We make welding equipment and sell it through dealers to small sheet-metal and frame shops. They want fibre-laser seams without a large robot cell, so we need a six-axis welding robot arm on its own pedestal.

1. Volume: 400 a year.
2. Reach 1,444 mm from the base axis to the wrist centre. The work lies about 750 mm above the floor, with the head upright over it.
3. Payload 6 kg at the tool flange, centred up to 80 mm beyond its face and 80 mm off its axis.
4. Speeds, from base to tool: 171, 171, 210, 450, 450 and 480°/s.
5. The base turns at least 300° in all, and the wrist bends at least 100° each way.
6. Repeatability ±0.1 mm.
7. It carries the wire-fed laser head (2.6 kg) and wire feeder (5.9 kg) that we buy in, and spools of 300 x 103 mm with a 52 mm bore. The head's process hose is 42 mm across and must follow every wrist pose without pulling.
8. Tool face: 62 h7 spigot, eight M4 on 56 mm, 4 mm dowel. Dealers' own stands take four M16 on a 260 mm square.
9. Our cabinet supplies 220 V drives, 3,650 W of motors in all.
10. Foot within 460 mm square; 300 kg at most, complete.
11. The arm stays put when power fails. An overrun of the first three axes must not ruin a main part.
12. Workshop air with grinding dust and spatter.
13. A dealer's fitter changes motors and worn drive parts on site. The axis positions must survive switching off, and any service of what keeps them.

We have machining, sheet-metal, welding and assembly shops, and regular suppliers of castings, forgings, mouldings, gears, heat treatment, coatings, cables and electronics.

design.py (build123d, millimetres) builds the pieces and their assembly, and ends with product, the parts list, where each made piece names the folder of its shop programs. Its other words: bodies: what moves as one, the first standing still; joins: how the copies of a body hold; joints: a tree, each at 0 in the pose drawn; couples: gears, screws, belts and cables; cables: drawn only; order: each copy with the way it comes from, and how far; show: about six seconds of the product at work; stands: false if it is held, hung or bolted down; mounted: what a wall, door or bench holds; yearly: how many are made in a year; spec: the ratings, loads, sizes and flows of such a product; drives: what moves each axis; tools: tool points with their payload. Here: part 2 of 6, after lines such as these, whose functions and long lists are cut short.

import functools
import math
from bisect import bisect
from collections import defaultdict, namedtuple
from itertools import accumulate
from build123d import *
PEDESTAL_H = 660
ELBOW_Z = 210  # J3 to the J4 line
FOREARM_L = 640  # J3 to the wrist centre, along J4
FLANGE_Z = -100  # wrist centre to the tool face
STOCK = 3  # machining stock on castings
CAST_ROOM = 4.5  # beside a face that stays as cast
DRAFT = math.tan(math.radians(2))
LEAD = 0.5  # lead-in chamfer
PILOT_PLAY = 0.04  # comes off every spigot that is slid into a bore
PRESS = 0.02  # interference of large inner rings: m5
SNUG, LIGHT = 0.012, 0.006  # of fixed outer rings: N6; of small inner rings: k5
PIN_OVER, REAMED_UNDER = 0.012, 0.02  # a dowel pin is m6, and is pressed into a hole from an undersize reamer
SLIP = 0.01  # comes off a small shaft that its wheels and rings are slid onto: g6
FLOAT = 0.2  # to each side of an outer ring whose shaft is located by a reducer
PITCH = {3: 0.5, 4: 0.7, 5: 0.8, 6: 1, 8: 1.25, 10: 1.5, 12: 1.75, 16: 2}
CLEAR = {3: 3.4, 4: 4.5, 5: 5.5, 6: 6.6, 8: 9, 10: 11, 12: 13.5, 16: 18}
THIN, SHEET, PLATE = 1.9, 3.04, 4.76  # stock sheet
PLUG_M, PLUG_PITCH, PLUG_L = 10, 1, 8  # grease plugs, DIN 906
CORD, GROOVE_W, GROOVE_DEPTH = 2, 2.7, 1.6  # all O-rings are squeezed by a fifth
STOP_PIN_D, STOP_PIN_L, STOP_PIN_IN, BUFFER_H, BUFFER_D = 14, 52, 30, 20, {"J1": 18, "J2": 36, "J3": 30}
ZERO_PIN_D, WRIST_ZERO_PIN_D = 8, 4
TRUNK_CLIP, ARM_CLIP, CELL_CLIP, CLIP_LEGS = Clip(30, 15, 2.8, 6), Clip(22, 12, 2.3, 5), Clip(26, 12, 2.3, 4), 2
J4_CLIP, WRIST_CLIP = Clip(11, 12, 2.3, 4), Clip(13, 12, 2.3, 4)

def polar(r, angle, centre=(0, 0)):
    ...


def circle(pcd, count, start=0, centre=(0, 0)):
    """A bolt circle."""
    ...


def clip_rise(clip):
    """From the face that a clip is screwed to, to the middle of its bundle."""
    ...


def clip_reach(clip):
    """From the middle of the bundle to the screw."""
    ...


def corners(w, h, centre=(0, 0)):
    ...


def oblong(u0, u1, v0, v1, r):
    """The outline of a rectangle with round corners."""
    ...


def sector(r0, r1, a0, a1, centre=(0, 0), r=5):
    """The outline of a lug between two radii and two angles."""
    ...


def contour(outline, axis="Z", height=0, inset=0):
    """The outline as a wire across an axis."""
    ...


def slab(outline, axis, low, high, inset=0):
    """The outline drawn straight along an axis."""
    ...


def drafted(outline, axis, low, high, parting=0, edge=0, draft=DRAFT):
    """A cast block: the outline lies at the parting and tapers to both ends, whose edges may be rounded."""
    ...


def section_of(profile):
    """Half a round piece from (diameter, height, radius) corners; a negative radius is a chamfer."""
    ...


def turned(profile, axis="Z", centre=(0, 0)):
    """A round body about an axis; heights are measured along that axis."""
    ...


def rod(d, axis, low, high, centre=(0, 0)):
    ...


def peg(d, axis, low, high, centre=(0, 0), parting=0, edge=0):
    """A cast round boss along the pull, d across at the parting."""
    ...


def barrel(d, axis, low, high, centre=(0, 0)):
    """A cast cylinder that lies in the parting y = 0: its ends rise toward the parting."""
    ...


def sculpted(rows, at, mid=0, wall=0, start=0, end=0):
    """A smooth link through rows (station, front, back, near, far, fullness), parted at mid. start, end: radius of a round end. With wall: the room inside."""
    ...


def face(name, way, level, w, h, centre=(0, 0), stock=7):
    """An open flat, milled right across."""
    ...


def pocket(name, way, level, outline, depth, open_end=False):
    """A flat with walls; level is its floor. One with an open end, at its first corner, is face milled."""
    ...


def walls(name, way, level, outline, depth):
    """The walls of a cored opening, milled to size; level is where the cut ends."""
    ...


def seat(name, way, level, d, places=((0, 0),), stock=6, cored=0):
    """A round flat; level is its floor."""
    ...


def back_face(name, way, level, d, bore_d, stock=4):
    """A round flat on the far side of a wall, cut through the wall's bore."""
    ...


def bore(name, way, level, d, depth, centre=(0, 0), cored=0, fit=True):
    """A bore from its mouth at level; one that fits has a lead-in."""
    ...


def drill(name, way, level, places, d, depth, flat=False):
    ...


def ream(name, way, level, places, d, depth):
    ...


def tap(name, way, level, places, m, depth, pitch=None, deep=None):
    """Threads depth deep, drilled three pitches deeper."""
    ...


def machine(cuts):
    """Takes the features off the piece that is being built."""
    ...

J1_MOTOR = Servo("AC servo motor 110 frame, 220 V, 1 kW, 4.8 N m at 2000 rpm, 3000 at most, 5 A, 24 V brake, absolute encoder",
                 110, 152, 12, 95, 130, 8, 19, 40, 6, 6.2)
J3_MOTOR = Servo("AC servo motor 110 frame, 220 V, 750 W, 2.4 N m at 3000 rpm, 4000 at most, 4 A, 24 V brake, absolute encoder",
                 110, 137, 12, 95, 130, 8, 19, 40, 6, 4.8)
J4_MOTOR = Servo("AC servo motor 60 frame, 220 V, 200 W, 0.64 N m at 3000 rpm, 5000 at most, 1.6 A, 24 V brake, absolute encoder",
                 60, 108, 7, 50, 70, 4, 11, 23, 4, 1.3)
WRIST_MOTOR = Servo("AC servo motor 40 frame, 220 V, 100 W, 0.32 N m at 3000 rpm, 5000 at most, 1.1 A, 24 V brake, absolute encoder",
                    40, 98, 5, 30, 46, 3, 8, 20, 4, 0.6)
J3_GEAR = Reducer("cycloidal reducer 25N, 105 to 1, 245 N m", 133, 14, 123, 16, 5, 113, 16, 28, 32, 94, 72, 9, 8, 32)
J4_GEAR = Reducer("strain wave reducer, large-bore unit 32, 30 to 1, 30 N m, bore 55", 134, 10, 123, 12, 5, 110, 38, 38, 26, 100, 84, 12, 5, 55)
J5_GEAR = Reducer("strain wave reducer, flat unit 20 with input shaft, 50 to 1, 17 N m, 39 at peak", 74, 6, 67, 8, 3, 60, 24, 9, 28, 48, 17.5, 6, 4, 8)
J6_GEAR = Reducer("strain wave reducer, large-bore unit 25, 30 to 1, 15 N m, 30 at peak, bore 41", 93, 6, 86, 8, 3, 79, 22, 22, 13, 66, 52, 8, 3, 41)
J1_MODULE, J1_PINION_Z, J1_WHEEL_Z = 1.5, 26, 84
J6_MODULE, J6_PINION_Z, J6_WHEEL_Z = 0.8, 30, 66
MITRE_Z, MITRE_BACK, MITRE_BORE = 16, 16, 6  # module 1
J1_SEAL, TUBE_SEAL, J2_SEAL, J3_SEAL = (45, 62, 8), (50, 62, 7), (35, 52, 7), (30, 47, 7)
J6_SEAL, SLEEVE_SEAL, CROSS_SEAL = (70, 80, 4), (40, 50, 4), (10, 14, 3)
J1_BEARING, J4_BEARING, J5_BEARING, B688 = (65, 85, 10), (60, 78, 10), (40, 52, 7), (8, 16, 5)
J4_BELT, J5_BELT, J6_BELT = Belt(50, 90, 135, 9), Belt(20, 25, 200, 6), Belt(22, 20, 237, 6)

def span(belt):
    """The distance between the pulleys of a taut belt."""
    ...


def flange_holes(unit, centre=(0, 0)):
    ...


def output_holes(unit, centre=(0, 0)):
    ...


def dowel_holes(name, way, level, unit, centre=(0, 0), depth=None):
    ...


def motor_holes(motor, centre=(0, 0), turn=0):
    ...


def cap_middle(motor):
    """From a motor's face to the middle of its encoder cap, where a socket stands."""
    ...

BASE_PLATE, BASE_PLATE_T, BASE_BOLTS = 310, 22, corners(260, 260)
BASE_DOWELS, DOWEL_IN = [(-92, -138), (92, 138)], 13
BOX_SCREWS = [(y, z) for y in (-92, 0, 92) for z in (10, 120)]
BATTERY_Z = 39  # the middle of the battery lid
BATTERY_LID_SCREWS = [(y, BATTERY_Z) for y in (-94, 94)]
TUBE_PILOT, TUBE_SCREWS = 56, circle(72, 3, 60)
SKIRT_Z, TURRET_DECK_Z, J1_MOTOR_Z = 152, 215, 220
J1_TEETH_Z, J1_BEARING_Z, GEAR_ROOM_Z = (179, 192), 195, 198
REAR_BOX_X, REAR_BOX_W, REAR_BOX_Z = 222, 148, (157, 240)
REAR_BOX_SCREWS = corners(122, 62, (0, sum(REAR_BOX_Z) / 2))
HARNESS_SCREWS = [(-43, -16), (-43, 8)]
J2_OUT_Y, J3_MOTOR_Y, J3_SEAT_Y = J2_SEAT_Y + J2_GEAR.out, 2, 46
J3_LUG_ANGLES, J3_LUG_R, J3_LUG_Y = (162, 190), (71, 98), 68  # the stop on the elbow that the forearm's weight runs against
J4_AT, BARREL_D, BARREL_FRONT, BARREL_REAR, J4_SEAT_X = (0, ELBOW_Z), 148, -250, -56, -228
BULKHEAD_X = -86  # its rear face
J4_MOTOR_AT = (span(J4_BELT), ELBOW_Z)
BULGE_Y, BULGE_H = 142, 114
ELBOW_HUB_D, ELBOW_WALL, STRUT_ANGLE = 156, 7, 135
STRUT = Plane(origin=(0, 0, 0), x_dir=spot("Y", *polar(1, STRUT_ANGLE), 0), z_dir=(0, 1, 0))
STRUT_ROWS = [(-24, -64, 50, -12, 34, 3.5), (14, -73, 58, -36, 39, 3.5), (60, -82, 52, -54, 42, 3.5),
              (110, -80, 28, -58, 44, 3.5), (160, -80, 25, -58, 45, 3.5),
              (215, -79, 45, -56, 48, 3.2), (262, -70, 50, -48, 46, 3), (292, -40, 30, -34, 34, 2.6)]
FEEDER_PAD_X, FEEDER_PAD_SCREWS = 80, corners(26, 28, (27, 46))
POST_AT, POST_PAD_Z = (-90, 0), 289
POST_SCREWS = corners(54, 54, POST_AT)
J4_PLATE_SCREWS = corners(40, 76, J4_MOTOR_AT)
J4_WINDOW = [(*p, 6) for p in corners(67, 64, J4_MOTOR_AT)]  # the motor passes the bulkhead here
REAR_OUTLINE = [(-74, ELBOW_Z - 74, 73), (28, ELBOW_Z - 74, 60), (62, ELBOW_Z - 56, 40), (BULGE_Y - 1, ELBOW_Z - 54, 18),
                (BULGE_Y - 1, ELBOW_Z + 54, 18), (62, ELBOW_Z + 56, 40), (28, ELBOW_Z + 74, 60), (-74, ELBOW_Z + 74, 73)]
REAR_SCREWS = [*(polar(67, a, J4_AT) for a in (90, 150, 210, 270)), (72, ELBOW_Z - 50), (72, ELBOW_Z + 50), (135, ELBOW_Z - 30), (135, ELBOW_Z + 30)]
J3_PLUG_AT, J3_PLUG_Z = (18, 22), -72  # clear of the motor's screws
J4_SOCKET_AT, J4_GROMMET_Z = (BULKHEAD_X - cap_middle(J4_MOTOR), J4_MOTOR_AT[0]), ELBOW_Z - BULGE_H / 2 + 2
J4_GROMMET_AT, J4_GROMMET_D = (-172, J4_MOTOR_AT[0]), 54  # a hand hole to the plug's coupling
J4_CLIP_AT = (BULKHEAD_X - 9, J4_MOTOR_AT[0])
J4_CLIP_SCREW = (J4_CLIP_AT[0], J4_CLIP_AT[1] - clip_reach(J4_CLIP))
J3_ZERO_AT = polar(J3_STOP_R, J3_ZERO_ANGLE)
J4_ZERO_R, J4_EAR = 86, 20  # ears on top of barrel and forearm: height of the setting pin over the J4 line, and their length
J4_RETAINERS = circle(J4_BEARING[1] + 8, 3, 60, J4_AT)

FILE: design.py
ELBOW_CUTS = [
    seat("J3 case face", "+Y", J3_SEAT_Y, 138, stock=6, cored=84),
    bore("J3 case pilot", "+Y", J3_SEAT_Y, J3_GEAR.body, J3_GEAR.pilot + 2, cored=84),
    bore("room for the J3 carrier", "+Y", J3_SEAT_Y - J3_GEAR.pilot - 2, J3_GEAR.out_d + 4, 12, fit=False),
    tap("J3 case screws", "+Y", J3_SEAT_Y, flange_holes(J3_GEAR), 5, 13),
    ream("J3 zero", "+Y", J3_SEAT_Y, [J3_ZERO_AT], ZERO_PIN_D, 16),
    pocket("J3 motor face", "-Y", J3_MOTOR_Y, [(*polar(82, a), 12) for a in (0, 90, 180, 270)], 8),
    bore("J3 motor pilot", "-Y", J3_MOTOR_Y, J3_MOTOR.spigot, 4),
    bore("J3 seal", "-Y", J3_MOTOR_Y + 4, J3_SEAL[1], J3_SEAL[2]),
    bore("way of the J3 input gear", "-Y", J3_MOTOR_Y + 11, 36, 5, fit=False),
    tap("J3 motor screws", "-Y", J3_MOTOR_Y, motor_holes(J3_MOTOR, turn=45), J3_MOTOR.screw, 15),
    face("front face", "-X", BARREL_FRONT, 160, 160, J4_AT),
    bore("room for the J4 flange", "-X", BARREL_FRONT, J4_GEAR.flange + 2, J4_SEAT_X - BARREL_FRONT, J4_AT, cored=102, fit=False),
    bore("J4 pilot", "-X", J4_SEAT_X, J4_GEAR.body, 20, J4_AT, cored=102),
    tap("J4 flange screws", "-X", J4_SEAT_X, flange_holes(J4_GEAR, J4_AT), 5, 12),
    face("rear face", "+X", BARREL_REAR, 240, 170, (34, ELBOW_Z), 9),
    pocket("J4 motor plate seat", "+X", BULKHEAD_X, oblong(62, 129, ELBOW_Z - 45, ELBOW_Z + 45, 10), 4),
    walls("J4 motor window", "+X", BULKHEAD_X - 19, J4_WINDOW, 23),
    seat("face of the bulkhead", "+X", BULKHEAD_X, 100, [J4_AT], 4, cored=64),
    bore("J4 shaft bearing", "+X", BULKHEAD_X, J4_BEARING[1], J4_BEARING[2] + 2 * FLOAT, J4_AT, cored=64),
    bore("shoulder of that bearing", "+X", BULKHEAD_X - J4_BEARING[2] - 2 * FLOAT, 73, 6, J4_AT, cored=64, fit=False),
    tap("retainers of that bearing", "+X", BULKHEAD_X, J4_RETAINERS, 4, 8.5),
    tap("J4 motor plate screws", "+X", BULKHEAD_X, J4_PLATE_SCREWS, 5, 12),
    tap("rear cover screws", "+X", BARREL_REAR, REAR_SCREWS, 4, 9),
    face("feeder pad", "+X", FEEDER_PAD_X, 100, 130, (30, 25)),
    tap("feeder bracket screws", "+X", FEEDER_PAD_X, FEEDER_PAD_SCREWS, 6, 15.5),
    face("post pad", "+Z", POST_PAD_Z, 90, 90, POST_AT),
    tap("post screws", "+Z", POST_PAD_Z, POST_SCREWS, 5, 13),
    ream("J4 zero", "-X", BARREL_FRONT + 1, [(0, ELBOW_Z + J4_ZERO_R)], ZERO_PIN_D, J4_EAR),
    seat("seat of the J3 grease inlet", "-Z", J3_PLUG_Z, 15, [J3_PLUG_AT], 7),
    tap("J3 grease inlet", "-Z", J3_PLUG_Z, [J3_PLUG_AT], PLUG_M, 10, PLUG_PITCH, 30),
    seat("seat of the J4 plug's grommet", "-Z", J4_GROMMET_Z, J4_GROMMET_D + 6, [J4_GROMMET_AT], 6),
    bore("hand hole of the J4 plug", "-Z", J4_GROMMET_Z, J4_GROMMET_D, 12, J4_GROMMET_AT, fit=False),
    drill("seat of the J4 lead's clip", "-Z", J4_GROMMET_Z - 6, [(J4_CLIP_AT[0], J4_CLIP_AT[1] - 5)], 34, 6, flat=True),
]
J4_CLIP_THREAD = [tap("J4 lead's clip", "-Z", J4_GROMMET_Z, [J4_CLIP_SCREW], J4_CLIP.screw, 9.5)]


@functools.cache
def elbow_body():
    """The outside of the elbow casting, with its stock."""
    with BuildPart() as strut:
        add(sculpted(STRUT_ROWS, STRUT))
        scoop = [(*polar(r, a), 16) for r, a in ((190, 293), (190, 10), (130, 75), (87, 180))]
        add(drafted(scoop, "Y", -70, J3_MOTOR_Y - STOCK, J3_MOTOR_Y - STOCK, draft=-DRAFT), mode=Mode.SUBTRACT)  # the J3 motor lies in it
        add(slab(corners(100, 400, (BARREL_FRONT - 47, ELBOW_Z)), "Y", -100, 100), mode=Mode.SUBTRACT)
    with BuildPart() as body:
        add(barrel(BARREL_D, "X", BARREL_FRONT - STOCK, BARREL_REAR + STOCK, J4_AT))
        add(strut.part)
        add(peg(ELBOW_HUB_D, "Y", J3_MOTOR_Y - STOCK, J3_SEAT_Y + STOCK, parting=J3_MOTOR_Y - STOCK, edge=4))
        add(peg(90, "Y", J3_SEAT_Y - 27, J3_SEAT_Y + 5, parting=J3_SEAT_Y + 5), mode=Mode.SUBTRACT)
        bulge = [(-214, ELBOW_Z - BULGE_H / 2 - 3, 24), (BARREL_REAR + 8, ELBOW_Z - BULGE_H / 2 - 3, 6),
                 (BARREL_REAR + 8, ELBOW_Z + BULGE_H / 2 + 3, 6), (-214, ELBOW_Z + BULGE_H / 2 + 3, 24)]
        block = drafted([(x + 40 * (x > -100), z, 24) for x, z, r in bulge], "Y", 12, BULGE_Y, 12, 17)
        add(block & drafted([(x - 10 * (x < -100), z + math.copysign(10, z - ELBOW_Z)) for x, z, r in bulge],
                            "Y", 0, BULGE_Y + 5))  # houses the J4 motor
        add(drafted([(10, 40, 5), (FEEDER_PAD_X + 5, -8, 8), (FEEDER_PAD_X + 5, 73, 6), (10, 73, 5)], "Y", 0, J3_SEAT_Y + 1))
        add(drafted(oblong(66, FEEDER_PAD_X + 3.2, 31, 70, 4), "Y", 40, J3_LUG_Y, 40, 2))  # stop lugs
        add(drafted(sector(*J3_LUG_R, *J3_LUG_ANGLES), "Y", J3_MOTOR_Y - STOCK, J3_LUG_Y, J3_MOTOR_Y - STOCK, 2, DRAFT * 0.6))
        add(peg(22, "Y", J3_MOTOR_Y - STOCK, J3_SEAT_Y, J3_ZERO_AT, J3_MOTOR_Y - STOCK, 2))
        add(drafted(oblong(POST_AT[0] - 33, POST_AT[0] + 33, 250, POST_PAD_Z + 4, 3), "Y", -33, 33))
        add(drafted(oblong(BARREL_FRONT + 1, BARREL_FRONT + 1 + J4_EAR, ELBOW_Z + 62, ELBOW_Z + J4_ZERO_R + 11, 5), "Y", -10, 10))  # ear of the setting pin
    return body.part


@functools.cache
def elbow_core():
    """The inside of barrel, belt room, motor room and strut, with a print at each end of the barrel."""
    with BuildPart() as core:
        add(turned([(0, -262), (103, -262), (103, -210), (134, -210, 5), (134, -150, 5), (122, -130), (122, -100, 5),
                    (66, -100), (66, BULKHEAD_X + STOCK), (120, BULKHEAD_X + STOCK, 4), (120, -40), (0, -40)], "X", J4_AT))
        add(slab(oblong(30, 130, ELBOW_Z - 45.5, ELBOW_Z + 45.5, 10), "X", BULKHEAD_X + STOCK, -40))
        add(slab(oblong(30, 132, ELBOW_Z - 46, ELBOW_Z + 46, 12), "X", -201, -104))
        add(slab(J4_WINDOW, "X", -110, -80, STOCK))
        room = sculpted([(88, *STRUT_ROWS[3][1:]), *STRUT_ROWS[3:6], (250, *STRUT_ROWS[6][1:])], STRUT, wall=ELBOW_WALL)
        add(room & slab([(-205, 0), (-20, 0), (-20, 100), (-112, 135), (-112, 200), (-205, 200)], "Y", -80, 80))
        add(barrel(112, "X", -295, -258.5, J4_AT))
        add(drafted(oblong(-47, -10, ELBOW_Z - 66, ELBOW_Z + 66, 4.9), "Y", -66, 134))
    return core.part


def make_elbow_housing():
    with BuildPart() as elbow:
        add(elbow_body())
        add(elbow_core(), mode=Mode.SUBTRACT)
        machine(ELBOW_CUTS + J4_CLIP_THREAD)
    return elbow.part


# ---------------------------------------------------------------- forearm, from the wrist centre
J4_OUT_X = FOREARM_L + J4_SEAT_X - J4_GEAR.out
ROOT_X, ROOT_D, ROOT_BOLT_X = J4_OUT_X + 3, 146, J4_OUT_X - 12
BEAM_IN, BEAM_FLOOR, BEAM_OUT, BEAM_RIM = 56.5, 62, 84, 6
BEAM_OUTLINE = [(-45, -50, 44), (160, -27, 500), (ROOT_X - 4, -35, 9), (ROOT_X - 4, 72, 9), (235, 73, 700), (-45, 40, 44)]
COVER_SCREWS = [polar(41, 180), (42, -34.5), (160, -23), (270, -25.5), (376, -27), (376, 64), (205, 62), (140, 56), (42, 44.5)]
FORK_STEPS = [(138, -50, 53), (120, 53, 61)]  # milled between the beams as far as the wrist swings, under the roof and ahead of it: end, from, to
MOTORS_Z, MOTOR_ROOM_Y, MOTOR_FLOOR_T = 40, 51, 6
MOTOR_FLOOR_Z = MOTORS_Z - WRIST_MOTOR.frame / 2 - CAST_ROOM
J5_MOTOR_AT, J6_MOTOR_AT = ((math.sqrt(span(belt) ** 2 - MOTORS_Z ** 2), MOTORS_Z) for belt in (J5_BELT, J6_BELT))
WRIST_PLATE_SCREWS = [(30, 13), (30, -13), (-30, -26)]  # from the motor's axis
BRIDGE_X, BRIDGE_Z = 182, 8  # a bar between the beams carries the clip of the wrist leads
WRIST_CLIP_SCREW = (BRIDGE_X, -clip_reach(WRIST_CLIP))
ROOT_SCREWS = [p for p in output_holes(J4_GEAR) if not 15 < p[1] < 30]
J5_BEARING_Y, J5_RETAINERS = 58.5, circle(J5_BEARING[1] + 8, 3)
GUIDE_BUSH_D, GUIDE_BUSH_L, CABLE_WAY_D = 60, 9, 54
J5_RETAINER_Y = J5_BEARING_Y + J5_BEARING[2] + FLOAT
J5_ZERO_AT = polar(41.5, -45)  # through the floor of the near belt pocket into the wrist's rim, with J5 at 90 degrees


def beside(at, places):
    return [(at[0] + u, at[1] + v) for u, v in places]


def motor_window(at):
    """The way of a wrist motor through its beam, with room for the belt's tension."""
    return [(*p, 5) for p in corners(47, 44, at)]


FOREARM_CUTS = [
    face("near side", "-Y", -BEAM_OUT, 470, 160, (172, 10)),
    seat("J5 flange seat", "-Y", -BEAM_FLOOR, J5_GEAR.flange + 1, stock=BEAM_OUT - BEAM_FLOOR + 0.5),
    bore("J5 pilot", "-Y", -BEAM_FLOOR, J5_GEAR.body, 7),
    tap("J5 flange screws", "-Y", -BEAM_FLOOR, flange_holes(J5_GEAR), 3, 7),
    pocket("J5 motor plate seat", "-Y", -BEAM_FLOOR, oblong(J5_MOTOR_AT[0] - 41, J5_MOTOR_AT[0] + 41, 5, 63, 5), 4),
    walls("J5 motor window", "-Y", 2 - MOTOR_ROOM_Y, motor_window(J5_MOTOR_AT), BEAM_FLOOR - MOTOR_ROOM_Y + 2),
    tap("J5 motor plate screws", "-Y", -BEAM_FLOOR, beside(J5_MOTOR_AT, WRIST_PLATE_SCREWS), 4, 13),
    tap("near cover screws", "-Y", -BEAM_OUT, COVER_SCREWS, 3, 8),
    face("far side", "+Y", BEAM_OUT, 470, 160, (172, 10)),
    seat("face at the J5 bearing", "+Y", J5_RETAINER_Y, 64, stock=4),
    seat("seats of its retainers", "+Y", J5_RETAINER_Y, 13, J5_RETAINERS, 4),
    bore("J5 bearing", "+Y", J5_RETAINER_Y, J5_BEARING[1], J5_BEARING[2] + 2 * FLOAT),
    bore("shoulder of that bearing", "+Y", J5_BEARING_Y - FLOAT, 48.5, 3, fit=False),
    tap("retainers of that bearing", "+Y", J5_RETAINER_Y, J5_RETAINERS, 4, 11),
    pocket("J6 motor plate seat", "+Y", BEAM_FLOOR, oblong(J6_MOTOR_AT[0] - 41, J6_MOTOR_AT[0] + 41, 5, 63, 5), 4),
    walls("J6 motor window", "+Y", MOTOR_ROOM_Y - 2, motor_window(J6_MOTOR_AT), BEAM_FLOOR - MOTOR_ROOM_Y + 2),
    tap("J6 motor plate screws", "+Y", BEAM_FLOOR, beside(J6_MOTOR_AT, WRIST_PLATE_SCREWS), 4, 13),
    tap("far cover screws", "+Y", BEAM_OUT, COVER_SCREWS, 3, 8),
    face("root face", "+X", ROOT_X, 190, 170),
    bore("J4 output pilot", "+X", ROOT_X, J4_GEAR.out_d, 3),
    bore("guide bush", "+X", J4_OUT_X, GUIDE_BUSH_D, GUIDE_BUSH_L + 0.1),
    bore("cable way", "+X", J4_OUT_X - GUIDE_BUSH_L - 0.1, CABLE_WAY_D, 7, fit=False),
    back_face("seat of the root screws", "+X", ROOT_BOLT_X, 95, CABLE_WAY_D),
    drill("root screws", "+X", J4_OUT_X, ROOT_SCREWS, CLEAR[5], 15),
    dowel_holes("J4 dowel", "+X", J4_OUT_X, J4_GEAR),
    *(pocket("inner faces of the fork", "-Z", high, oblong(-135, end, -BEAM_IN, BEAM_IN, 40), high - low, open_end=True) for end, low, high in FORK_STEPS),
]
FOREARM_HOLES = [tap("clip of the wrist leads", "-Z", BRIDGE_Z, [WRIST_CLIP_SCREW], WRIST_CLIP.screw, 11.5),
                 ream("J4 zero", "+X", ROOT_X - 1, [(0, J4_ZERO_R)], ZERO_PIN_D, J4_EAR),
                 ream("J5 zero", "-Y", -BEAM_FLOOR - STOCK, [J5_ZERO_AT], WRIST_ZERO_PIN_D, 9)]


@functools.cache
def forearm_body():
    """The outside of the forearm casting with both belt pockets, and its stock."""
    with BuildPart() as body:
        levels = [(-BEAM_OUT - STOCK, 0), (-BEAM_IN, -1.5), (-30, -4), (0, -5.2), (30, -4), (BEAM_IN, -1.5), (BEAM_OUT + STOCK, 0)]  # the back is crowned
        add(Solid.make_loft([contour(BEAM_OUTLINE, "Y", y, inset) for y, inset in levels], ruled=True))
        add(barrel(ROOT_D, "X", ROOT_X - 9, ROOT_X + STOCK))
        add(turned([(0, 296), (84, 296), (ROOT_D - 1, ROOT_X - 10), (ROOT_D - 1, ROOT_X - 5), (0, ROOT_X - 5)], "X"))
        add(drafted(oblong(ROOT_X - 1 - J4_EAR, ROOT_X - 1, 62, J4_ZERO_R + 11, 5), "Y", -10, 10))  # ear of the setting pin
        for side in (-1, 1):
            floor, mouth = side * (BEAM_FLOOR + STOCK), side * (BEAM_OUT + 2 * STOCK)
            well = Solid.make_loft([contour(BEAM_OUTLINE, "Y", floor, BEAM_RIM + 0.7), contour(BEAM_OUTLINE, "Y", mouth, BEAM_RIM - 0.2)], ruled=True)
            bosses = [peg(11.6, "Y", *sorted((floor - side, mouth + side)), at, floor - side) for at in COVER_SCREWS]
            add(well.cut(*bosses), mode=Mode.SUBTRACT)
        add([peg(d, "Y", BEAM_FLOOR, J5_RETAINER_Y + STOCK, at, BEAM_FLOOR) for d, at in ((62, (0, 0)), *((12, at) for at in J5_RETAINERS))])
    return body.part


@functools.cache
def forearm_core():
    """The gap between the beams, the motor room under the roof, and the windows of the motors and their plugs."""
    under = MOTOR_FLOOR_Z - MOTOR_FLOOR_T
    with BuildPart() as core:
        add(drafted([(-75, -80, 8), (152, -80, 8), (152, 20, 8), (122, 48, 8), (122, 100, 8), (-75, 100, 8)], "Y", STOCK - BEAM_IN, BEAM_IN - STOCK))
        add(drafted([(110, -80, 8), (334, -80, 8), (334, under, 8), (212, under, 3), (212, 17, 2.4), (212.1, 68, 8), (110, 55, 8)], "Y", -52, 52, draft=DRAFT * 0.6))
        add(slab(oblong(BRIDGE_X - 8, BRIDGE_X + 8, BRIDGE_Z, BRIDGE_Z + 10, 2), "Y", -60, 60), mode=Mode.SUBTRACT)
        add(slab([(200, MOTOR_FLOOR_Z), (ROOT_BOLT_X - 14, MOTOR_FLOOR_Z, 5), (ROOT_BOLT_X - 14, 66, 5), (240, 66.5, 100), (200, 64)],
                 "Y", -MOTOR_ROOM_Y, MOTOR_ROOM_Y))
        add(rod(99, "X", 335.5, ROOT_BOLT_X - 2))
        add(rod(99, "X", 320, 340) & slab(corners(120, 72, (0, under - 36)), "X", 310, 350))
        for at, side in ((J5_MOTOR_AT, -1), (J6_MOTOR_AT, 1)):
            add(slab(motor_window(at), "Y", *sorted((side * 45, side * (BEAM_FLOOR + STOCK))), STOCK))
            y = side * (BEAM_FLOOR - cap_middle(WRIST_MOTOR))
            add(slab(oblong(at[0] - 16, at[0] + 19, y - 14, y + 14, 4), "Z", 6, 22))
    return core.part


def make_forearm():
    with BuildPart() as forearm:
        add(forearm_body())
        add(forearm_core(), mode=Mode.SUBTRACT)
        machine(FOREARM_CUTS + FOREARM_HOLES)
    return forearm.part


# ---------------------------------------------------------------- wrist body, from the wrist centre
WRIST_HALF, CHEEK_IN, RING_D, RING_TOP, RING_BOTTOM = 55, 24, 130, -34, -88
J5_OUT_Y = -BEAM_FLOOR + J5_GEAR.out
# J6: a mitre pair turns the upright shaft, whose pinion drives the wave generator of a hollow strain wave unit in the ring.
UPRIGHT_Y = J6_MODULE * (J6_PINION_Z + J6_WHEEL_Z) / 2
UPRIGHT_AT, J6_SEAT_Z, J6_TEETH_Z, J6_ROOM_Z = (0, UPRIGHT_Y), -74, (-49, -43), -41
J6_OUT_Z, J6_UNIT_TOP = J6_SEAT_Z - J6_GEAR.out, J6_SEAT_Z + J6_GEAR.pilot + 1
BEARING_SEAT_D, SET_SCREW_AT, SET_SCREW_L = 22, (0, -21.5), 5
TRUNNION_PILOT, TRUNNION_SCREWS = 26, circle(33, 4, 45)
CLAMP_RING_SCREWS, J6_ZERO_AT = circle(102, 8, 22.5), (60, 0)
CHEEK_TOP, J5_RIM_D = 36, 88  # the rim is faced wider than the cheek, so that no feather edge is left
J6_INLET_Z, J6_OUTLET_AT = CHEEK_TOP - 3, (-40, 0)  # grease goes in over the mitre pair, through the upright shaft's open bearings, and out of the ring
WRIST_CUTS = [
    face("underside", "-Z", RING_BOTTOM, 150, 140),
    bore("room for the J6 flange", "-Z", RING_BOTTOM, J6_GEAR.flange + 1, J6_SEAT_Z - RING_BOTTOM, cored=70, fit=False),
    bore("J6 pilot", "-Z", J6_SEAT_Z, J6_GEAR.body, J6_UNIT_TOP - J6_SEAT_Z, cored=49),
    bore("room for the ring gear", "-Z", J6_UNIT_TOP, 58, J6_ROOM_Z - J6_UNIT_TOP, cored=34, fit=False),
    bore("room for the J6 pinion", "-Z", RING_BOTTOM, 27, J6_ROOM_Z - RING_BOTTOM, UPRIGHT_AT, fit=False),
    bore("seal of the flange's sleeve", "-Z", J6_ROOM_Z, SLEEVE_SEAL[1], SLEEVE_SEAL[2], cored=34),
    bore("way of that sleeve", "-Z", J6_ROOM_Z + SLEEVE_SEAL[2], SLEEVE_SEAL[0] + 1, 4, cored=34, fit=False),
    bore("bearing seat of the upright shaft", "-Z", J6_ROOM_Z, BEARING_SEAT_D, -MITRE_BACK - J6_ROOM_Z, UPRIGHT_AT),
    drill("room for its mitre gear", "-Z", -MITRE_BACK, [UPRIGHT_AT], 18.5, 12, flat=True),
    tap("J6 flange screws", "-Z", J6_SEAT_Z, flange_holes(J6_GEAR), 3, 11),
    tap("clamp ring screws", "-Z", RING_BOTTOM, CLAMP_RING_SCREWS, 4, 9),
    ream("J6 zero", "-Z", RING_BOTTOM, [J6_ZERO_AT], WRIST_ZERO_PIN_D, 8),
    face("near side", "-Y", -WRIST_HALF, 150, 150, (0, -25), 12),
    seat("rim round the J5 reducer", "-Y", 4 - WRIST_HALF, J5_RIM_D, stock=4.5),
    bore("room for the J5 reducer", "-Y", 4 - WRIST_HALF, J5_GEAR.body + 2, WRIST_HALF + J5_OUT_Y - 7, fit=False),
    bore("J5 output pilot", "-Y", J5_OUT_Y - 3, J5_GEAR.out_d, 3),
    drill("J5 output screws", "-Y", J5_OUT_Y, output_holes(J5_GEAR), CLEAR[4], 14),
    dowel_holes("J5 dowels", "-Y", J5_OUT_Y, J5_GEAR),
    ream("J5 zero", "-Y", 4 - WRIST_HALF, [J5_ZERO_AT], WRIST_ZERO_PIN_D, 10),
    face("far side", "+Y", WRIST_HALF, 150, 150, (0, -25), 12),
    bore("trunnion pilot", "+Y", WRIST_HALF, TRUNNION_PILOT, 35),
    tap("trunnion screws", "+Y", WRIST_HALF, TRUNNION_SCREWS, 3, 10.5),
    tap("set screw of the bearing seat", "+Y", WRIST_HALF, [SET_SCREW_AT], 4, 7.5),
    drill("seat of the J5 output screws", "+Y", J5_OUT_Y + 14, [(0, 0)], 25, 7, flat=True),
    seat("seat of the J6 grease inlet", "+Z", J6_INLET_Z, 16, [UPRIGHT_AT], 5),
    tap("J6 grease inlet", "+Z", J6_INLET_Z, [UPRIGHT_AT], PLUG_M, 10, PLUG_PITCH, 22),
    tap("J6 grease outlet", "+Z", RING_TOP, [J6_OUTLET_AT], PLUG_M, 10, PLUG_PITCH, 18),
]


@functools.cache
def wrist_body():
    """The outside of the wrist casting, with its stock."""
    parting = RING_BOTTOM - STOCK
    with BuildPart() as body:
        add(slab([(-53, RING_TOP - 12), (53, RING_TOP - 12), (40, -22, 20), (36, CHEEK_TOP, 35), (-36, CHEEK_TOP, 35), (-40, -22, 20)], "Y", -70, 70))  # cheeks
        add(slab([(-CHEEK_IN + 1.5, RING_TOP - 0.5, 5), (CHEEK_IN - 1.5, RING_TOP - 0.5, 5), (CHEEK_IN + 1, 50), (-CHEEK_IN - 1, 50)], "X", -80, 80),
            mode=Mode.SUBTRACT)
        add(turned([(0, parting), (RING_D - 1, parting), (RING_D - 7, 60), (0, 60)]), mode=Mode.INTERSECT)
        add(turned([(0, parting), (RING_D + 1, parting), (RING_D - 1, RING_TOP, 9), (0, RING_TOP)]))
        add(slab([(-WRIST_HALF - 5, parting), (WRIST_HALF + 5, parting), (WRIST_HALF + 2, 50), (-WRIST_HALF - 2, 50)], "X", -80, 80), mode=Mode.INTERSECT)
    return body.part


@functools.cache
def wrist_core():
    """The way through the ring, with its print between the cheeks."""
    seat_z, top_z, room_z = (z - STOCK for z in (J6_SEAT_Z, J6_UNIT_TOP, J6_ROOM_Z))
    return turned([(0, RING_BOTTOM - STOCK), (87, RING_BOTTOM - STOCK), (86, seat_z, 2), (72, seat_z), (70, top_z, 3),
                   (51, top_z), (50, room_z, 2), (35, room_z), (34, 0), (0, 0)])


def make_wrist_body():
    with BuildPart() as wrist:
        add(wrist_body())
        add(wrist_core(), mode=Mode.SUBTRACT)
        machine(WRIST_CUTS)
    return wrist.part


# ---------------------------------------------------------------- gear teeth
Gear = namedtuple("Gear", "module teeth shift backlash low high")
PRESSURE = math.radians(20)


def tip_d(gear):
    return gear.module * (gear.teeth + 2 + 2 * gear.shift)


def half_tooth(gear, r):
    """Half the angle, in degrees, that a tooth takes at a radius."""
    pitch_r, involute = gear.module * gear.teeth / 2, lambda a: math.tan(a) - a
    thick = gear.module * (math.pi / 2 + 2 * gear.shift * math.tan(PRESSURE)) - gear.backlash
    return math.degrees(thick / 2 / pitch_r + involute(PRESSURE) - involute(math.acos(min(pitch_r * math.cos(PRESSURE) / r, 1))))


def flank(gear, count=5):
    """(radius, angle from the tooth's middle) from the root to the tip."""
    tip = tip_d(gear) / 2
    root = tip - 2.25 * gear.module
    start = max(root, gear.module * gear.teeth / 2 * math.cos(PRESSURE))
    radii = [root] * (start > root) + [start + (tip - start) * (k / (count - 1)) ** 1.3 for k in range(count)]
    return [(r, half_tooth(gear, r)) for r in radii]

def geared(blank, gear, cuts=()):
    """Adds a turned blank with its teeth cut to the piece that is being built; a tooth points along +x."""
    side = flank(gear, 5 if gear.teeth < 40 else 3)
    tooth, core = [*((r, -a) for r, a in side), *side[::-1]], 2 * side[0][0] - 0.4
    revolved(Round([(core, z) if d == tip_d(gear) else (d, z, *edge) for d, z, *edge in blank.outside], blank.inside))
    if cuts:
        machine(cuts)
    teeth = contour([polar(r, a + 360 * k / gear.teeth) for k in range(gear.teeth) for r, a in tooth], "Z", gear.low)
    extrude(Face(teeth, [Wire.make_circle(core / 2 - 0.3, Plane.XY.offset(gear.low))]), gear.high - gear.low, dir=(0, 0, 1))


# ---------------------------------------------------------------- turned pieces, each along its own z
# Outside and inside are (diameter, height, edge) from the bottom up; a negative edge is a chamfer.
Round = namedtuple("Round", "outside inside")
BREAK = -0.3
KEY_W, KEY_OUT, KEY_SLOT = 6, 2.5, 2.8  # DIN 6885 A 6 x 6: how far key and keyway stand out of the shaft
FLAT, END_M, END_DEPTH = 0.8, 4, 9  # the flat and the end thread of every pulley shaft
SHAFT_D, BEARING_GAP, SHAFT_END_Y = B688[0], 7, 82
MITRE_SEAT, MITRE_Y = 9, UPRIGHT_Y + MITRE_BACK
CROSS_PIN_D, CROSS_PIN_L, CROSS_PIN_Z = 2, 12, 3.5  # through each mitre gear's hub, from its back
HARD_STOCK = 0.1  # a side, ground off after hardening


def through(d, low, high, edge=BREAK):
    return [(d, low, edge), (d, high, edge)]


def revolved(shape):
    """Adds a round body to the piece that is being built."""
    inside = shape.inside or [(0, shape.outside[0][1]), (0, shape.outside[-1][1])]
    revolve(section_of([*shape.outside, *inside[::-1]]), Axis.Z)


def grooved(d, groove):
    """The corners of a groove (diameter, from, to) in a cylinder."""
    return [(d, groove[1]), *through(*groove, 0), (d, groove[2])]


def pulley_flat(d, low, high):
    return pocket("pulley flat", "+X", d / 2 - FLAT, oblong(-14, 14, low, high + 6, 5), FLAT + 1)


def cross_hole(z):
    return drill("cross pin", "+X", MITRE_BORE / 2, [(0, z)], CROSS_PIN_D, MITRE_BORE + 1)


def shaft_end(low, high):
    """The flat that drives a pulley, and the thread of its end screw."""
    return [pulley_flat(SHAFT_D, low, high), tap("end screw", "+Z", high, [(0, 0)], END_M, END_DEPTH)]


TUBE_FLANGE_T, TUBE_L, TUBE_GROOVE = 6, 137, (TUBE_PILOT - 2 * GROOVE_DEPTH, 6, 6 + GROOVE_W)
CABLE_TUBE = Round([(86, -TUBE_FLANGE_T, -LEAD), (86, 0, BREAK), (TUBE_PILOT - PILOT_PLAY, 0), *grooved(TUBE_PILOT - PILOT_PLAY, TUBE_GROOVE),
                    (TUBE_PILOT - PILOT_PLAY, 12, -LEAD), (TUBE_SEAL[0], 12), (TUBE_SEAL[0], TUBE_L - 3.5), (TUBE_SEAL[0] - 2.6, TUBE_L)],  # the taper opens the seal's lip
                   [(53, -TUBE_FLANGE_T), (47, -4), (44, 1), (44, TUBE_L - 2), (45.6, TUBE_L)])  # a bell mouth for the harness
CABLE_TUBE_CUTS = [drill("flange screws", "-Z", -TUBE_FLANGE_T, TUBE_SCREWS, CLEAR[5], TUBE_FLANGE_T + 1)]


def make_cable_tube():
    with BuildPart() as tube:
        revolved(CABLE_TUBE)
        machine(CABLE_TUBE_CUTS)
    return tube.part


COLLAR_Z, PINION_END = 5, J1_MOTOR.reach + 1  # from the motor's face
J1_PINION_TEETH = Gear(J1_MODULE, J1_PINION_Z, 0, 0.08, J1_MOTOR_Z - J1_TEETH_Z[1] - 1, PINION_END)
J1_PINION_NECK = (34, 12.5, J1_PINION_TEETH.low)  # diameter, from, to
J1_PINION = Round([(J1_SEAL[0], COLLAR_Z, -LEAD), (J1_SEAL[0], J1_PINION_NECK[1], -1), *through(*J1_PINION_NECK, 0),
                   *through(tip_d(J1_PINION_TEETH), J1_PINION_TEETH.low, PINION_END, 0)],
                  through(J1_MOTOR.shaft, COLLAR_Z, PINION_END, -LEAD))
PINION_CAP_T = 4  # the cap closes the keyway against grease, on anaerobic sealant
PINION_CAP = Round(through(30, 0, PINION_CAP_T), through(CLEAR[J1_MOTOR.end], 0, PINION_CAP_T, 0))


def keyway(shaft, low, high, out=KEY_SLOT, w=KEY_W):
    return slab([(0, -w / 2), (shaft / 2 + out, -w / 2), (shaft / 2 + out, w / 2), (0, w / 2)], "Z", low, high)


def make_j1_pinion():
    with BuildPart() as pinion:
        geared(J1_PINION, J1_PINION_TEETH)
        add(keyway(J1_MOTOR.shaft, 0, PINION_END + 1), mode=Mode.SUBTRACT)
    return pinion.part


def make_pinion_cap():
    return make_round(PINION_CAP)


J4_INPUT_X, J4_INPUT_D, J4_INPUT_PILOT, J4_INPUT_SCREWS = J4_SEAT_X + J4_GEAR.back + 7, 80, 58, circle(72, 6)
J4_BEARING_Z, J4_SHAFT_L, J4_PULLEY_SEAT = BULKHEAD_X - FLOAT - J4_BEARING[2] - J4_INPUT_X, 122, J4_BEARING[0] - PILOT_PLAY
J4_STEP_Z = J4_BEARING_Z + J4_BEARING[2] - 0.5
CIRCLIP_T, J4_GROOVE = 2, (57, 115, 117.15)  # DIN 471 60 x 2
J4_SHAFT = Round([(J4_INPUT_PILOT - PILOT_PLAY, -2, BREAK), (J4_INPUT_PILOT - PILOT_PLAY, 0), (J4_INPUT_D, 0, BREAK),
                  (J4_INPUT_D, 4, BREAK), (64, 4), (64, J4_BEARING_Z, BREAK), (J4_BEARING[0] + PRESS, J4_BEARING_Z),
                  (J4_BEARING[0] + PRESS, J4_STEP_Z - LEAD), (J4_PULLEY_SEAT, J4_STEP_Z), *grooved(J4_PULLEY_SEAT, J4_GROOVE),
                  (J4_PULLEY_SEAT, J4_SHAFT_L, -LEAD)], through(J4_GEAR.bore, -2, J4_SHAFT_L))
J4_SHAFT_CUTS = [pulley_flat(J4_BEARING[0], J4_STEP_Z + 0.2, J4_SHAFT_L), drill("flange screws", "-Z", 0, J4_INPUT_SCREWS, CLEAR[3], 5)]


def make_j4_shaft():
    with BuildPart() as shaft:
        revolved(J4_SHAFT)
        machine(J4_SHAFT_CUTS)
    return shaft.part


def twin_seats(low, sealed=False):
    """The bore for two small bearings with a shoulder between them, in which a lip seal may sit."""
    d, a, b = B688[1] - SNUG, low + B688[2], low + B688[2] + BEARING_GAP
    shoulder = [(13, b - SEAL_SEAT), (CROSS_SEAL[1], b - SEAL_SEAT), (CROSS_SEAL[1], b, BREAK)] if sealed else [(13, b)]
    return [(d, low, BREAK), (d, a), (13, a), *shoulder, (d, b), (d, b + B688[2], BREAK)]


SEAL_SEAT = CROSS_SEAL[2] + 1  # deep enough to keep the seal's back off the bearing
TWIN_L, RING_SHOULDER = 2 * B688[2] + BEARING_GAP, 10.5  # a shoulder that touches the inner ring only
SEAT_LOW = -MITRE_BACK - TWIN_L
# Built on the bench with the upright shaft and both its gears, slid into the wrist, and held by a set screw.
BEARING_SEAT = Round(through(BEARING_SEAT_D - PILOT_PLAY / 2, SEAT_LOW, -MITRE_BACK, -LEAD), twin_seats(SEAT_LOW))


def make_bearing_seat():
    return make_round(BEARING_SEAT)


CROSS_COLLAR = 2  # takes the pull of the pulley's screw off the mitre gear's pin
CROSS_BEARING_Y = MITRE_Y + CROSS_COLLAR
JOURNAL_LOW, TRUNNION_LOW = J5_BEARING_Y - WRIST_HALF, CROSS_BEARING_Y - WRIST_HALF
JOURNAL_HIGH = JOURNAL_LOW + J5_BEARING[2]
# The trunnion closes the mitre room, on sealant. Its inner bearing runs in the grease; a lip seal behind it keeps the grease off the belt,
# and the outer bearing has its own, sealed in for life.
TRUNNION = Round([(TRUNNION_PILOT - PILOT_PLAY, -4, BREAK), (TRUNNION_PILOT - PILOT_PLAY, 0), (43, 0, BREAK), (43, JOURNAL_LOW),
                  (J5_BEARING[0] + PRESS, JOURNAL_LOW), (J5_BEARING[0] + PRESS, JOURNAL_HIGH, -LEAD), (24, JOURNAL_HIGH), (24, TRUNNION_LOW + TWIN_L, -LEAD)],
                 [(19, -4, BREAK), (19, TRUNNION_LOW), *twin_seats(TRUNNION_LOW, sealed=True)])
TRUNNION_CUTS = [drill("screws", "-Z", 0, TRUNNION_SCREWS, CLEAR[3], JOURNAL_HIGH + 0.5)]


def make_trunnion():
    with BuildPart() as trunnion:
        revolved(TRUNNION)
        machine(TRUNNION_CUTS)
    return trunnion.part


CROSS_END = SHAFT_END_Y - MITRE_Y
CROSS_SHAFT = Round([(MITRE_BORE - SLIP, -MITRE_SEAT, BREAK), (MITRE_BORE - SLIP, 0), *through(RING_SHOULDER, 0, CROSS_COLLAR, -0.1),
                     (SHAFT_D - SLIP, CROSS_COLLAR), (SHAFT_D - SLIP, CROSS_END, BREAK)], [])
CROSS_SHAFT_CUTS = [*shaft_end(CROSS_COLLAR + TWIN_L - 0.5, CROSS_END), cross_hole(-CROSS_PIN_Z)]


def make_cross_shaft():
    with BuildPart() as shaft:
        revolved(CROSS_SHAFT)
        machine(CROSS_SHAFT_CUTS)
    return shaft.part


J6_PINION_TEETH = Gear(J6_MODULE, J6_PINION_Z, 0, 0.04, J6_TEETH_Z[0] - 0.5, J6_TEETH_Z[1] + 0.5)
PINION_SHAFT = Round([*through(tip_d(J6_PINION_TEETH), J6_PINION_TEETH.low, J6_PINION_TEETH.high, 0),
                      (RING_SHOULDER, J6_PINION_TEETH.high, -1), (RING_SHOULDER, SEAT_LOW), (B688[0] + LIGHT, SEAT_LOW),
                      (B688[0] + LIGHT, -MITRE_BACK - 0.3, BREAK), (MITRE_BORE - SLIP, -MITRE_BACK - 0.3), (MITRE_BORE - SLIP, MITRE_SEAT - MITRE_BACK, BREAK)],
                     [])
PINION_SHAFT_CUTS = [cross_hole(CROSS_PIN_Z - MITRE_BACK)]


def make_pinion_shaft():
    with BuildPart() as shaft:
        geared(PINION_SHAFT, J6_PINION_TEETH, PINION_SHAFT_CUTS)
    return shaft.part


SHORT_SPACER = Round(through(RING_SHOULDER, 0, BEARING_GAP, -0.1), through(8.2, 0, BEARING_GAP, 0))
SEAL_SLEEVE = Round(through(CROSS_SEAL[0], 0, BEARING_GAP), through(SHAFT_D, 0, BEARING_GAP, 0))  # the cross shaft's spacer, hard and ground under the lip
STOP_PIN = Round(through(STOP_PIN_D + PRESS, 0, STOP_PIN_L, -1), [])


def make_round(shape):
    with BuildPart() as piece:
        revolved(shape)
    return piece.part


def make_short_spacer():
    return make_round(SHORT_SPACER)


def make_seal_sleeve():
    return make_round(SEAL_SLEEVE)


def make_stop_pin():
    return make_round(STOP_PIN)


FLANGE_BORE, FLANGE_SPIGOT, FLANGE_SCREWS, FLANGE_DOWEL = 44, 62, circle(56, 8), [polar(28, 67.5)]  # tool face: spigot 62 h7, 8 x M4 on 56, dowel 4 H7
FLANGE_SCREW_Z, SLEEVE_BORE, WAVE_HUB_D = FLANGE_Z + 7, 36, 46
J6_WHEEL_TEETH = Gear(J6_MODULE, J6_WHEEL_Z, 0, 0.04, *J6_TEETH_Z)
RING_GEAR = Round(through(tip_d(J6_WHEEL_TEETH), *J6_TEETH_Z, 0), through(WAVE_HUB_D - 2 * PRESS, *J6_TEETH_Z))
# The flange's sleeve lines the reducer's bore, and runs in a lip seal at the top of the ring.
TOOL_FLANGE = Round([(FLANGE_SPIGOT - 0.02, FLANGE_Z, -LEAD), (FLANGE_SPIGOT - 0.02, FLANGE_Z + 6), (J6_SEAL[0], FLANGE_Z + 6, -LEAD),
                     (J6_SEAL[0], J6_OUT_Z, BREAK), (J6_GEAR.bore - PILOT_PLAY, J6_OUT_Z), (J6_GEAR.bore - PILOT_PLAY, J6_OUT_Z + 5),
                     (SLEEVE_SEAL[0], J6_OUT_Z + 7), (SLEEVE_SEAL[0], RING_TOP - 2.5), (SLEEVE_SEAL[0] - 1.6, RING_TOP - 0.5)],
                    [(FLANGE_BORE, FLANGE_Z, BREAK), (FLANGE_BORE, FLANGE_Z + 6), (SLEEVE_BORE, FLANGE_Z + 10), (SLEEVE_BORE, RING_TOP - 0.5, BREAK)])
TOOL_FLANGE_CUTS = [tap("tool screws", "-Z", FLANGE_Z, FLANGE_SCREWS, 4, 9), ream("tool dowel", "-Z", FLANGE_Z, FLANGE_DOWEL, 4, 8),
                    drill("reducer screws", "-Z", FLANGE_Z, output_holes(J6_GEAR), CLEAR[3], J6_OUT_Z - FLANGE_Z + 1),
                    drill("their heads", "-Z", FLANGE_Z, output_holes(J6_GEAR), 6, FLANGE_SCREW_Z - FLANGE_Z, flat=True),
                    dowel_holes("reducer dowel", "-Z", FLANGE_Z, J6_GEAR, depth=J6_OUT_Z - FLANGE_Z + 1)]
CLAMP_RING_T, CLAMP_RING_D = 5, 110  # it carries the flange's seal, and closes the ring on sealant
CLAMP_RING = Round([(CLAMP_RING_D, RING_BOTTOM - CLAMP_RING_T, -LEAD), (CLAMP_RING_D, RING_BOTTOM, BREAK)],
                   through(J6_SEAL[1], RING_BOTTOM - CLAMP_RING_T, RING_BOTTOM))
CLAMP_RING_CUTS = [drill("screws", "-Z", RING_BOTTOM - CLAMP_RING_T, CLAMP_RING_SCREWS, CLEAR[4], CLAMP_RING_T + 1)]


def make_ring_gear():
    with BuildPart() as gear:
        geared(RING_GEAR, J6_WHEEL_TEETH)
    return gear.part


def make_tool_flange():
    with BuildPart() as flange:
        revolved(TOOL_FLANGE)
        machine(TOOL_FLANGE_CUTS)
    return flange.part


def make_clamp_ring():
    with BuildPart() as ring:
        revolved(CLAMP_RING)
        machine(CLAMP_RING_CUTS)
    return ring.part


# ---------------------------------------------------------------- plates and bent sheet, each lying on its own z = 0
# Holes are (x, y, diameter), slots have their travel along x as well. A flange rises from the edge that starts at that corner; its holes are (along, out, diameter).
Sheet = namedtuple("Sheet", "t outline holes flanges", defaults=[(), ()])
Flange = namedtuple("Flange", "corner length r holes")
BEND_R, THICK = 9, 6.35


def holes(places, d, *travel):
    return [(*p, d, *travel) for p in places]


def disc(d):
    return oblong(-d / 2, d / 2, -d / 2, d / 2, d / 2)


def opening(x, y, d, travel=0):
    return oblong(x - (d + travel) / 2, x + (d + travel) / 2, y - d / 2, y + d / 2, d / 2)


def flange_edge(sheet, flange):
    """Where the flange's edge starts and ends."""
    return [Vector(*sheet.outline[(flange.corner + k) % len(sheet.outline)][:2]) for k in (0, 1)]


def pierced(outline, openings):
    return Face(contour(outline), [contour(opening(*h)) if len(h) > 3 else Wire.make_circle(h[2] / 2, Plane(origin=(h[0], h[1], 0))) for h in openings])


def folded(sheet):
    """Adds a sheet with its flanges to the piece that is being built."""
    extrude(pierced(sheet.outline, sheet.holes), sheet.t, dir=(0, 0, 1))
    for flange in sheet.flanges:
        a, b = flange_edge(sheet, flange)
        along, width, rise = (b - a).normalized(), (b - a).length, sheet.t + BEND_R
        out = Vector(along.Y, -along.X)
        revolve(Face(Wire.make_polygon([a, b, b + Vector(0, 0, sheet.t), a + Vector(0, 0, sheet.t)])), Axis(a + Vector(0, 0, rise), -along), 90)
        leg = pierced([(0, 0), (width, 0), (width, flange.length, flange.r), (0, flange.length, flange.r)], flange.holes)
        extrude(Plane(origin=a + out * rise + Vector(0, 0, rise), x_dir=along, z_dir=out) * leg, sheet.t, dir=-out)


def make_sheet(sheet, cuts=()):
    with BuildPart() as piece:
        folded(sheet)
        if cuts:
            machine(cuts)
    return piece.part


def tapped(name, t, places, m):
    """Threads right through a plate."""
    return tap(name, "+Z", t, places, m, t + 2 * PITCH[m])


# Pedestal
FLOOR_T, TOP_BLANK, TOP_T, RIB_T, COLUMN_D, COLUMN_WALL = 15.88, 19.05, 18, 9.53, 219, 6
COLUMN_H, ANCHORS, RIB_ANGLES = PEDESTAL_H - FLOOR_T - TOP_T, corners(356, 356), (45, 135, 225, 315)
FLOOR_PLATE = Sheet(FLOOR_T, oblong(-205, 205, -205, 205, 8), [*holes(ANCHORS, 24), (0, 0, 120)])
TOP_PLATE = Sheet(TOP_BLANK, oblong(-170, 170, -170, 170, 8))
TOP_ISLAND, TOP_VENTS = oblong(-45, 45, -45, 45, 20), corners(44, 44)  # the middle stays as rolled, inside the open base
TOP_PLATE_HOLES = [drill("vents of the column", "+Z", TOP_BLANK, TOP_VENTS, CLEAR[6], TOP_BLANK + 1)]
TOP_PLATE_THREADS = [tapped("base bolts", TOP_T, BASE_BOLTS, 16)]
TOP_PLATE_CUTS = [ream("dowels", "+Z", TOP_T, BASE_DOWELS, 12 - REAMED_UNDER, DOWEL_IN)]
SNIPE = 12  # clears the column's weld
RIB_NOTCH, RIB_NOTCH_H = [round(math.hypot(*BASE_BOLTS[0])) + r for r in (20, -20)], 22  # keeps rib and weld off the base bolt's thread
RIB = Sheet(RIB_T, [(COLUMN_D / 2 + SNIPE, 0), (223, 0), (223, 14), (198, 215, 1500), (226, COLUMN_H - 14), (226, COLUMN_H),
                    (RIB_NOTCH[0], COLUMN_H), *((r, COLUMN_H - RIB_NOTCH_H, 8) for r in RIB_NOTCH), (RIB_NOTCH[1], COLUMN_H),
                    (COLUMN_D / 2 + SNIPE, COLUMN_H), (COLUMN_D / 2, COLUMN_H - SNIPE), (COLUMN_D / 2, SNIPE)])


def make_floor_plate():
    return make_sheet(FLOOR_PLATE)


def make_top_plate():
    with BuildPart() as top:
        add(make_sheet(TOP_PLATE, TOP_PLATE_HOLES + TOP_PLATE_CUTS + TOP_PLATE_THREADS))
        seat_of_base = slab(corners(400, 400), "Z", TOP_T, TOP_BLANK + 1) - slab(TOP_ISLAND, "Z", TOP_T - 1, TOP_BLANK + 2)
        add(seat_of_base, mode=Mode.SUBTRACT)  # faced on the welded pedestal
    return top.part


def make_rib():
    return make_sheet(RIB)


def make_pipe(d, wall, length):
    with BuildPart() as pipe:
        with BuildSketch():
            Circle(d / 2)
            Circle(d / 2 - wall, mode=Mode.SUBTRACT)
        extrude(amount=length)
    return pipe.part


def make_column():
    return make_pipe(COLUMN_D, COLUMN_WALL, COLUMN_H)


# Lids of base and turret, and the bracket of the harness on the deck
# MIL-DTL-5015 sockets, of two shell sizes so that their plugs can't be swapped: place, rear, flange, screws, thread, and the plug's nut.
Socket = namedtuple("Socket", "at d flange screws thread nut")
POWER_SOCKET, SIGNAL_SOCKET = Socket((-48, 89), 41.3, 50.8, 39.7, 44.45, 50), Socket((48, 89), 35, 44.5, 34.9, 38.1, 44)  # shells 28 and 24
SOCKET_SCREWS = [p for s in (POWER_SOCKET, SIGNAL_SOCKET) for p in corners(s.screws, s.screws, s.at)]
SOCKET_HOLE, SOCKET_M = 3.73, 3  # the standard's flange holes for both shells, and their screws
# The plate is the earth point: the socket's wire and each motor's earth core have a lug and a screw of their own, in two rows that face each other.
EARTH_PITCH, EARTH_ROWS = 6, (104, 68)
PLATE_EARTH_AT = {name: ((k - 3) * EARTH_PITCH, EARTH_ROWS[k % 2]) for k, name in enumerate(("J6", "J1", "J5", "J2", "J4", "socket", "J3"))}
BOARD_AT, BOARD_W, BOARD_H, BOARD_T, BOARD_HOLES, STANDOFF_D, STANDOFF_L = (-28, BATTERY_Z), 84, 36, 1.6, corners(74, 26), 4.2, 10
CELL_AT, CELL_D, CELL_L = (48, BATTERY_Z - 5), CELL_CLIP.d, 50
CELL_SCREW = (CELL_AT[0], CELL_AT[1] + clip_reach(CELL_CLIP))
CONNECTOR_PLATE = Sheet(PLATE, oblong(-104, 104, 3, 127, 6), [*holes(BOX_SCREWS + BATTERY_LID_SCREWS, CLEAR[5]), (0, BATTERY_Z, 42, 130),
                                                              *((*s.at, s.d + 1) for s in (POWER_SOCKET, SIGNAL_SOCKET))])
CONNECTOR_PLATE_CUTS = [tapped("socket screws", PLATE, SOCKET_SCREWS, SOCKET_M), tapped("earth screws", PLATE, PLATE_EARTH_AT.values(), 4)]
# Battery and board come out on a lid of their own, while the sockets and the harness stay.
BATTERY_LID = Sheet(PLATE, oblong(-100, 100, BATTERY_Z - 23.5, BATTERY_Z + 23.5, 5), holes(BATTERY_LID_SCREWS, CLEAR[5]))
BATTERY_LID_CUTS = [tapped("battery clip", PLATE, [CELL_SCREW], CELL_CLIP.screw),
                    drill("standoffs", "+Z", PLATE, beside(BOARD_AT, BOARD_HOLES), STANDOFF_D, PLATE + 1)]
REAR_LID = Sheet(THIN, oblong(-69, 69, REAR_BOX_Z[0] + 3, REAR_BOX_Z[1] - 3, 7), holes(REAR_BOX_SCREWS, CLEAR[4]))
BOARD = Sheet(BOARD_T, oblong(-BOARD_W / 2, BOARD_W / 2, -BOARD_H / 2, BOARD_H / 2, 2), holes(BOARD_HOLES, 3.2))
HARNESS_X, HARNESS_Y, HARNESS_CLIP_Z = -clip_rise(TRUNK_CLIP) - SHEET - BEND_R, (-36, 18), J1_MOTOR_Z + 22
HARNESS_CLIP_SCREW = (-clip_reach(TRUNK_CLIP), HARNESS_CLIP_Z)
HARNESS_BRACKET = Sheet(SHEET, [(-51, HARNESS_Y[0], 5), *((HARNESS_X, y) for y in HARNESS_Y), (-51, HARNESS_Y[1], 5)], holes(HARNESS_SCREWS, CLEAR[5]),
                        [Flange(1, 19, 5, [(HARNESS_CLIP_SCREW[0] - HARNESS_Y[0], HARNESS_CLIP_Z - J1_MOTOR_Z - SHEET - BEND_R, CLEAR[TRUNK_CLIP.screw])])])


def make_harness_bracket():
    return make_sheet(HARNESS_BRACKET)


def make_connector_plate():
    return make_sheet(CONNECTOR_PLATE, CONNECTOR_PLATE_CUTS)


def make_battery_lid():
    return make_sheet(BATTERY_LID, BATTERY_LID_CUTS)


def make_rear_lid():
    return make_sheet(REAR_LID)


def make_battery_board():
    return make_sheet(BOARD)


# Motor plates, slotted to tension the belts, and the guide tube of J4
TENSION = 4
J4_MOTOR_PLATE = Sheet(PLATE, oblong(-31, 31, -44.5, 44.5, 9.5),
                       [(0, 0, J4_MOTOR.spigot + 0.3), *holes([(y - J4_MOTOR_AT[0], z - ELBOW_Z) for y, z in J4_PLATE_SCREWS], CLEAR[5], TENSION)])
J4_MOTOR_PLATE_CUTS = [tapped("motor screws", PLATE, motor_holes(J4_MOTOR), J4_MOTOR.screw)]
WRIST_MOTOR_PLATE = Sheet(SHEET, oblong(-38, 38, -33, 21, 5), [(0, 0, WRIST_MOTOR.spigot + 0.3), *holes(WRIST_PLATE_SCREWS, CLEAR[4], TENSION)])
WRIST_MOTOR_PLATE_CUTS = [tapped("motor screws", SHEET, motor_holes(WRIST_MOTOR), WRIST_MOTOR.screw)]
GUIDE_D, GUIDE_WALL, GUIDE_L, GUIDE_SCREWS = 53, 1.5, 220, circle(67, 3, 90)
GUIDE_FLANGE = Sheet(SHEET, disc(79), [(0, 0, GUIDE_D + 0.3), *holes(GUIDE_SCREWS, CLEAR[4])])
# The bush turns with the forearm; it centres the free end of the tube and covers its edge.
GUIDE_BUSH = Round(through(GUIDE_BUSH_D - 0.1, 0, GUIDE_BUSH_L, -LEAD),
                   [(GUIDE_D + 0.4, 0, -1), (GUIDE_D + 0.4, GUIDE_BUSH_L - 2), *through(GUIDE_D - 2 * GUIDE_WALL, GUIDE_BUSH_L - 2, GUIDE_BUSH_L, -0.7)])


def make_j4_motor_plate():
    return make_sheet(J4_MOTOR_PLATE, J4_MOTOR_PLATE_CUTS)


def make_wrist_motor_plate():
    return make_sheet(WRIST_MOTOR_PLATE, WRIST_MOTOR_PLATE_CUTS)


def make_guide_flange():
    return make_sheet(GUIDE_FLANGE)


def make_guide_bush():
    return make_round(GUIDE_BUSH)


def make_guide_tube():
    return make_pipe(GUIDE_D, GUIDE_WALL, GUIDE_L)


# Covers of elbow and forearm
REAR_COVER, REAR_COVER_EDGE, REAR_COVER_SEAT = Sheet(9.53, REAR_OUTLINE, [(*J4_AT, GUIDE_D + 1)]), 6, 5
REAR_CLIP_AT = (112, ELBOW_Z - 22)  # of the wrist leads
REAR_CLIP_SCREW = (REAR_CLIP_AT[0] - clip_reach(WRIST_CLIP), REAR_CLIP_AT[1])
REAR_COVER_CUTS = [drill("screws", "+Z", REAR_COVER.t, REAR_SCREWS, CLEAR[4], REAR_COVER.t + 0.5),
                   drill("their heads", "+Z", REAR_COVER.t, REAR_SCREWS, 8, REAR_COVER.t - REAR_COVER_SEAT, flat=True),
                   tapped("screws of guide flange and clip", REAR_COVER.t, [*beside(J4_AT, GUIDE_SCREWS), REAR_CLIP_SCREW], 4)]
SIDE_COVER, SIDE_COVER_EDGE, SIDE_COVER_SEAT = Sheet(THICK, BEAM_OUTLINE), 3, 3
SIDE_COVER_CUTS = [pocket("room for the pulley screws", "-Z", 3,
                          [(-33, -36, 30), (240, -5, 640), (ROOT_X - 17, -5, 10), (ROOT_X - 17, 59, 10), (240, 59, 700), (-33, 28, 30)], 3),
                   drill("screws", "+Z", THICK, COVER_SCREWS, CLEAR[3], THICK + 0.3),
                   drill("their heads", "+Z", THICK, COVER_SCREWS, 6, THICK - SIDE_COVER_SEAT, flat=True)]


def make_cover(sheet, edge, cuts):
    with BuildPart() as cover:
        folded(sheet)
        fillet(cover.faces().sort_by(Axis.Z)[-1].outer_wire().edges(), edge)
        machine(cuts)
    return cover.part


def make_rear_cover():
    return make_cover(REAR_COVER, REAR_COVER_EDGE, REAR_COVER_CUTS)


def make_near_cover():
    return make_cover(SIDE_COVER, SIDE_COVER_EDGE, SIDE_COVER_CUTS)


def make_far_cover():
    with BuildPart() as cover:
        add(make_near_cover())
        mirror(about=Plane.XZ, mode=Mode.REPLACE)
    return cover.part
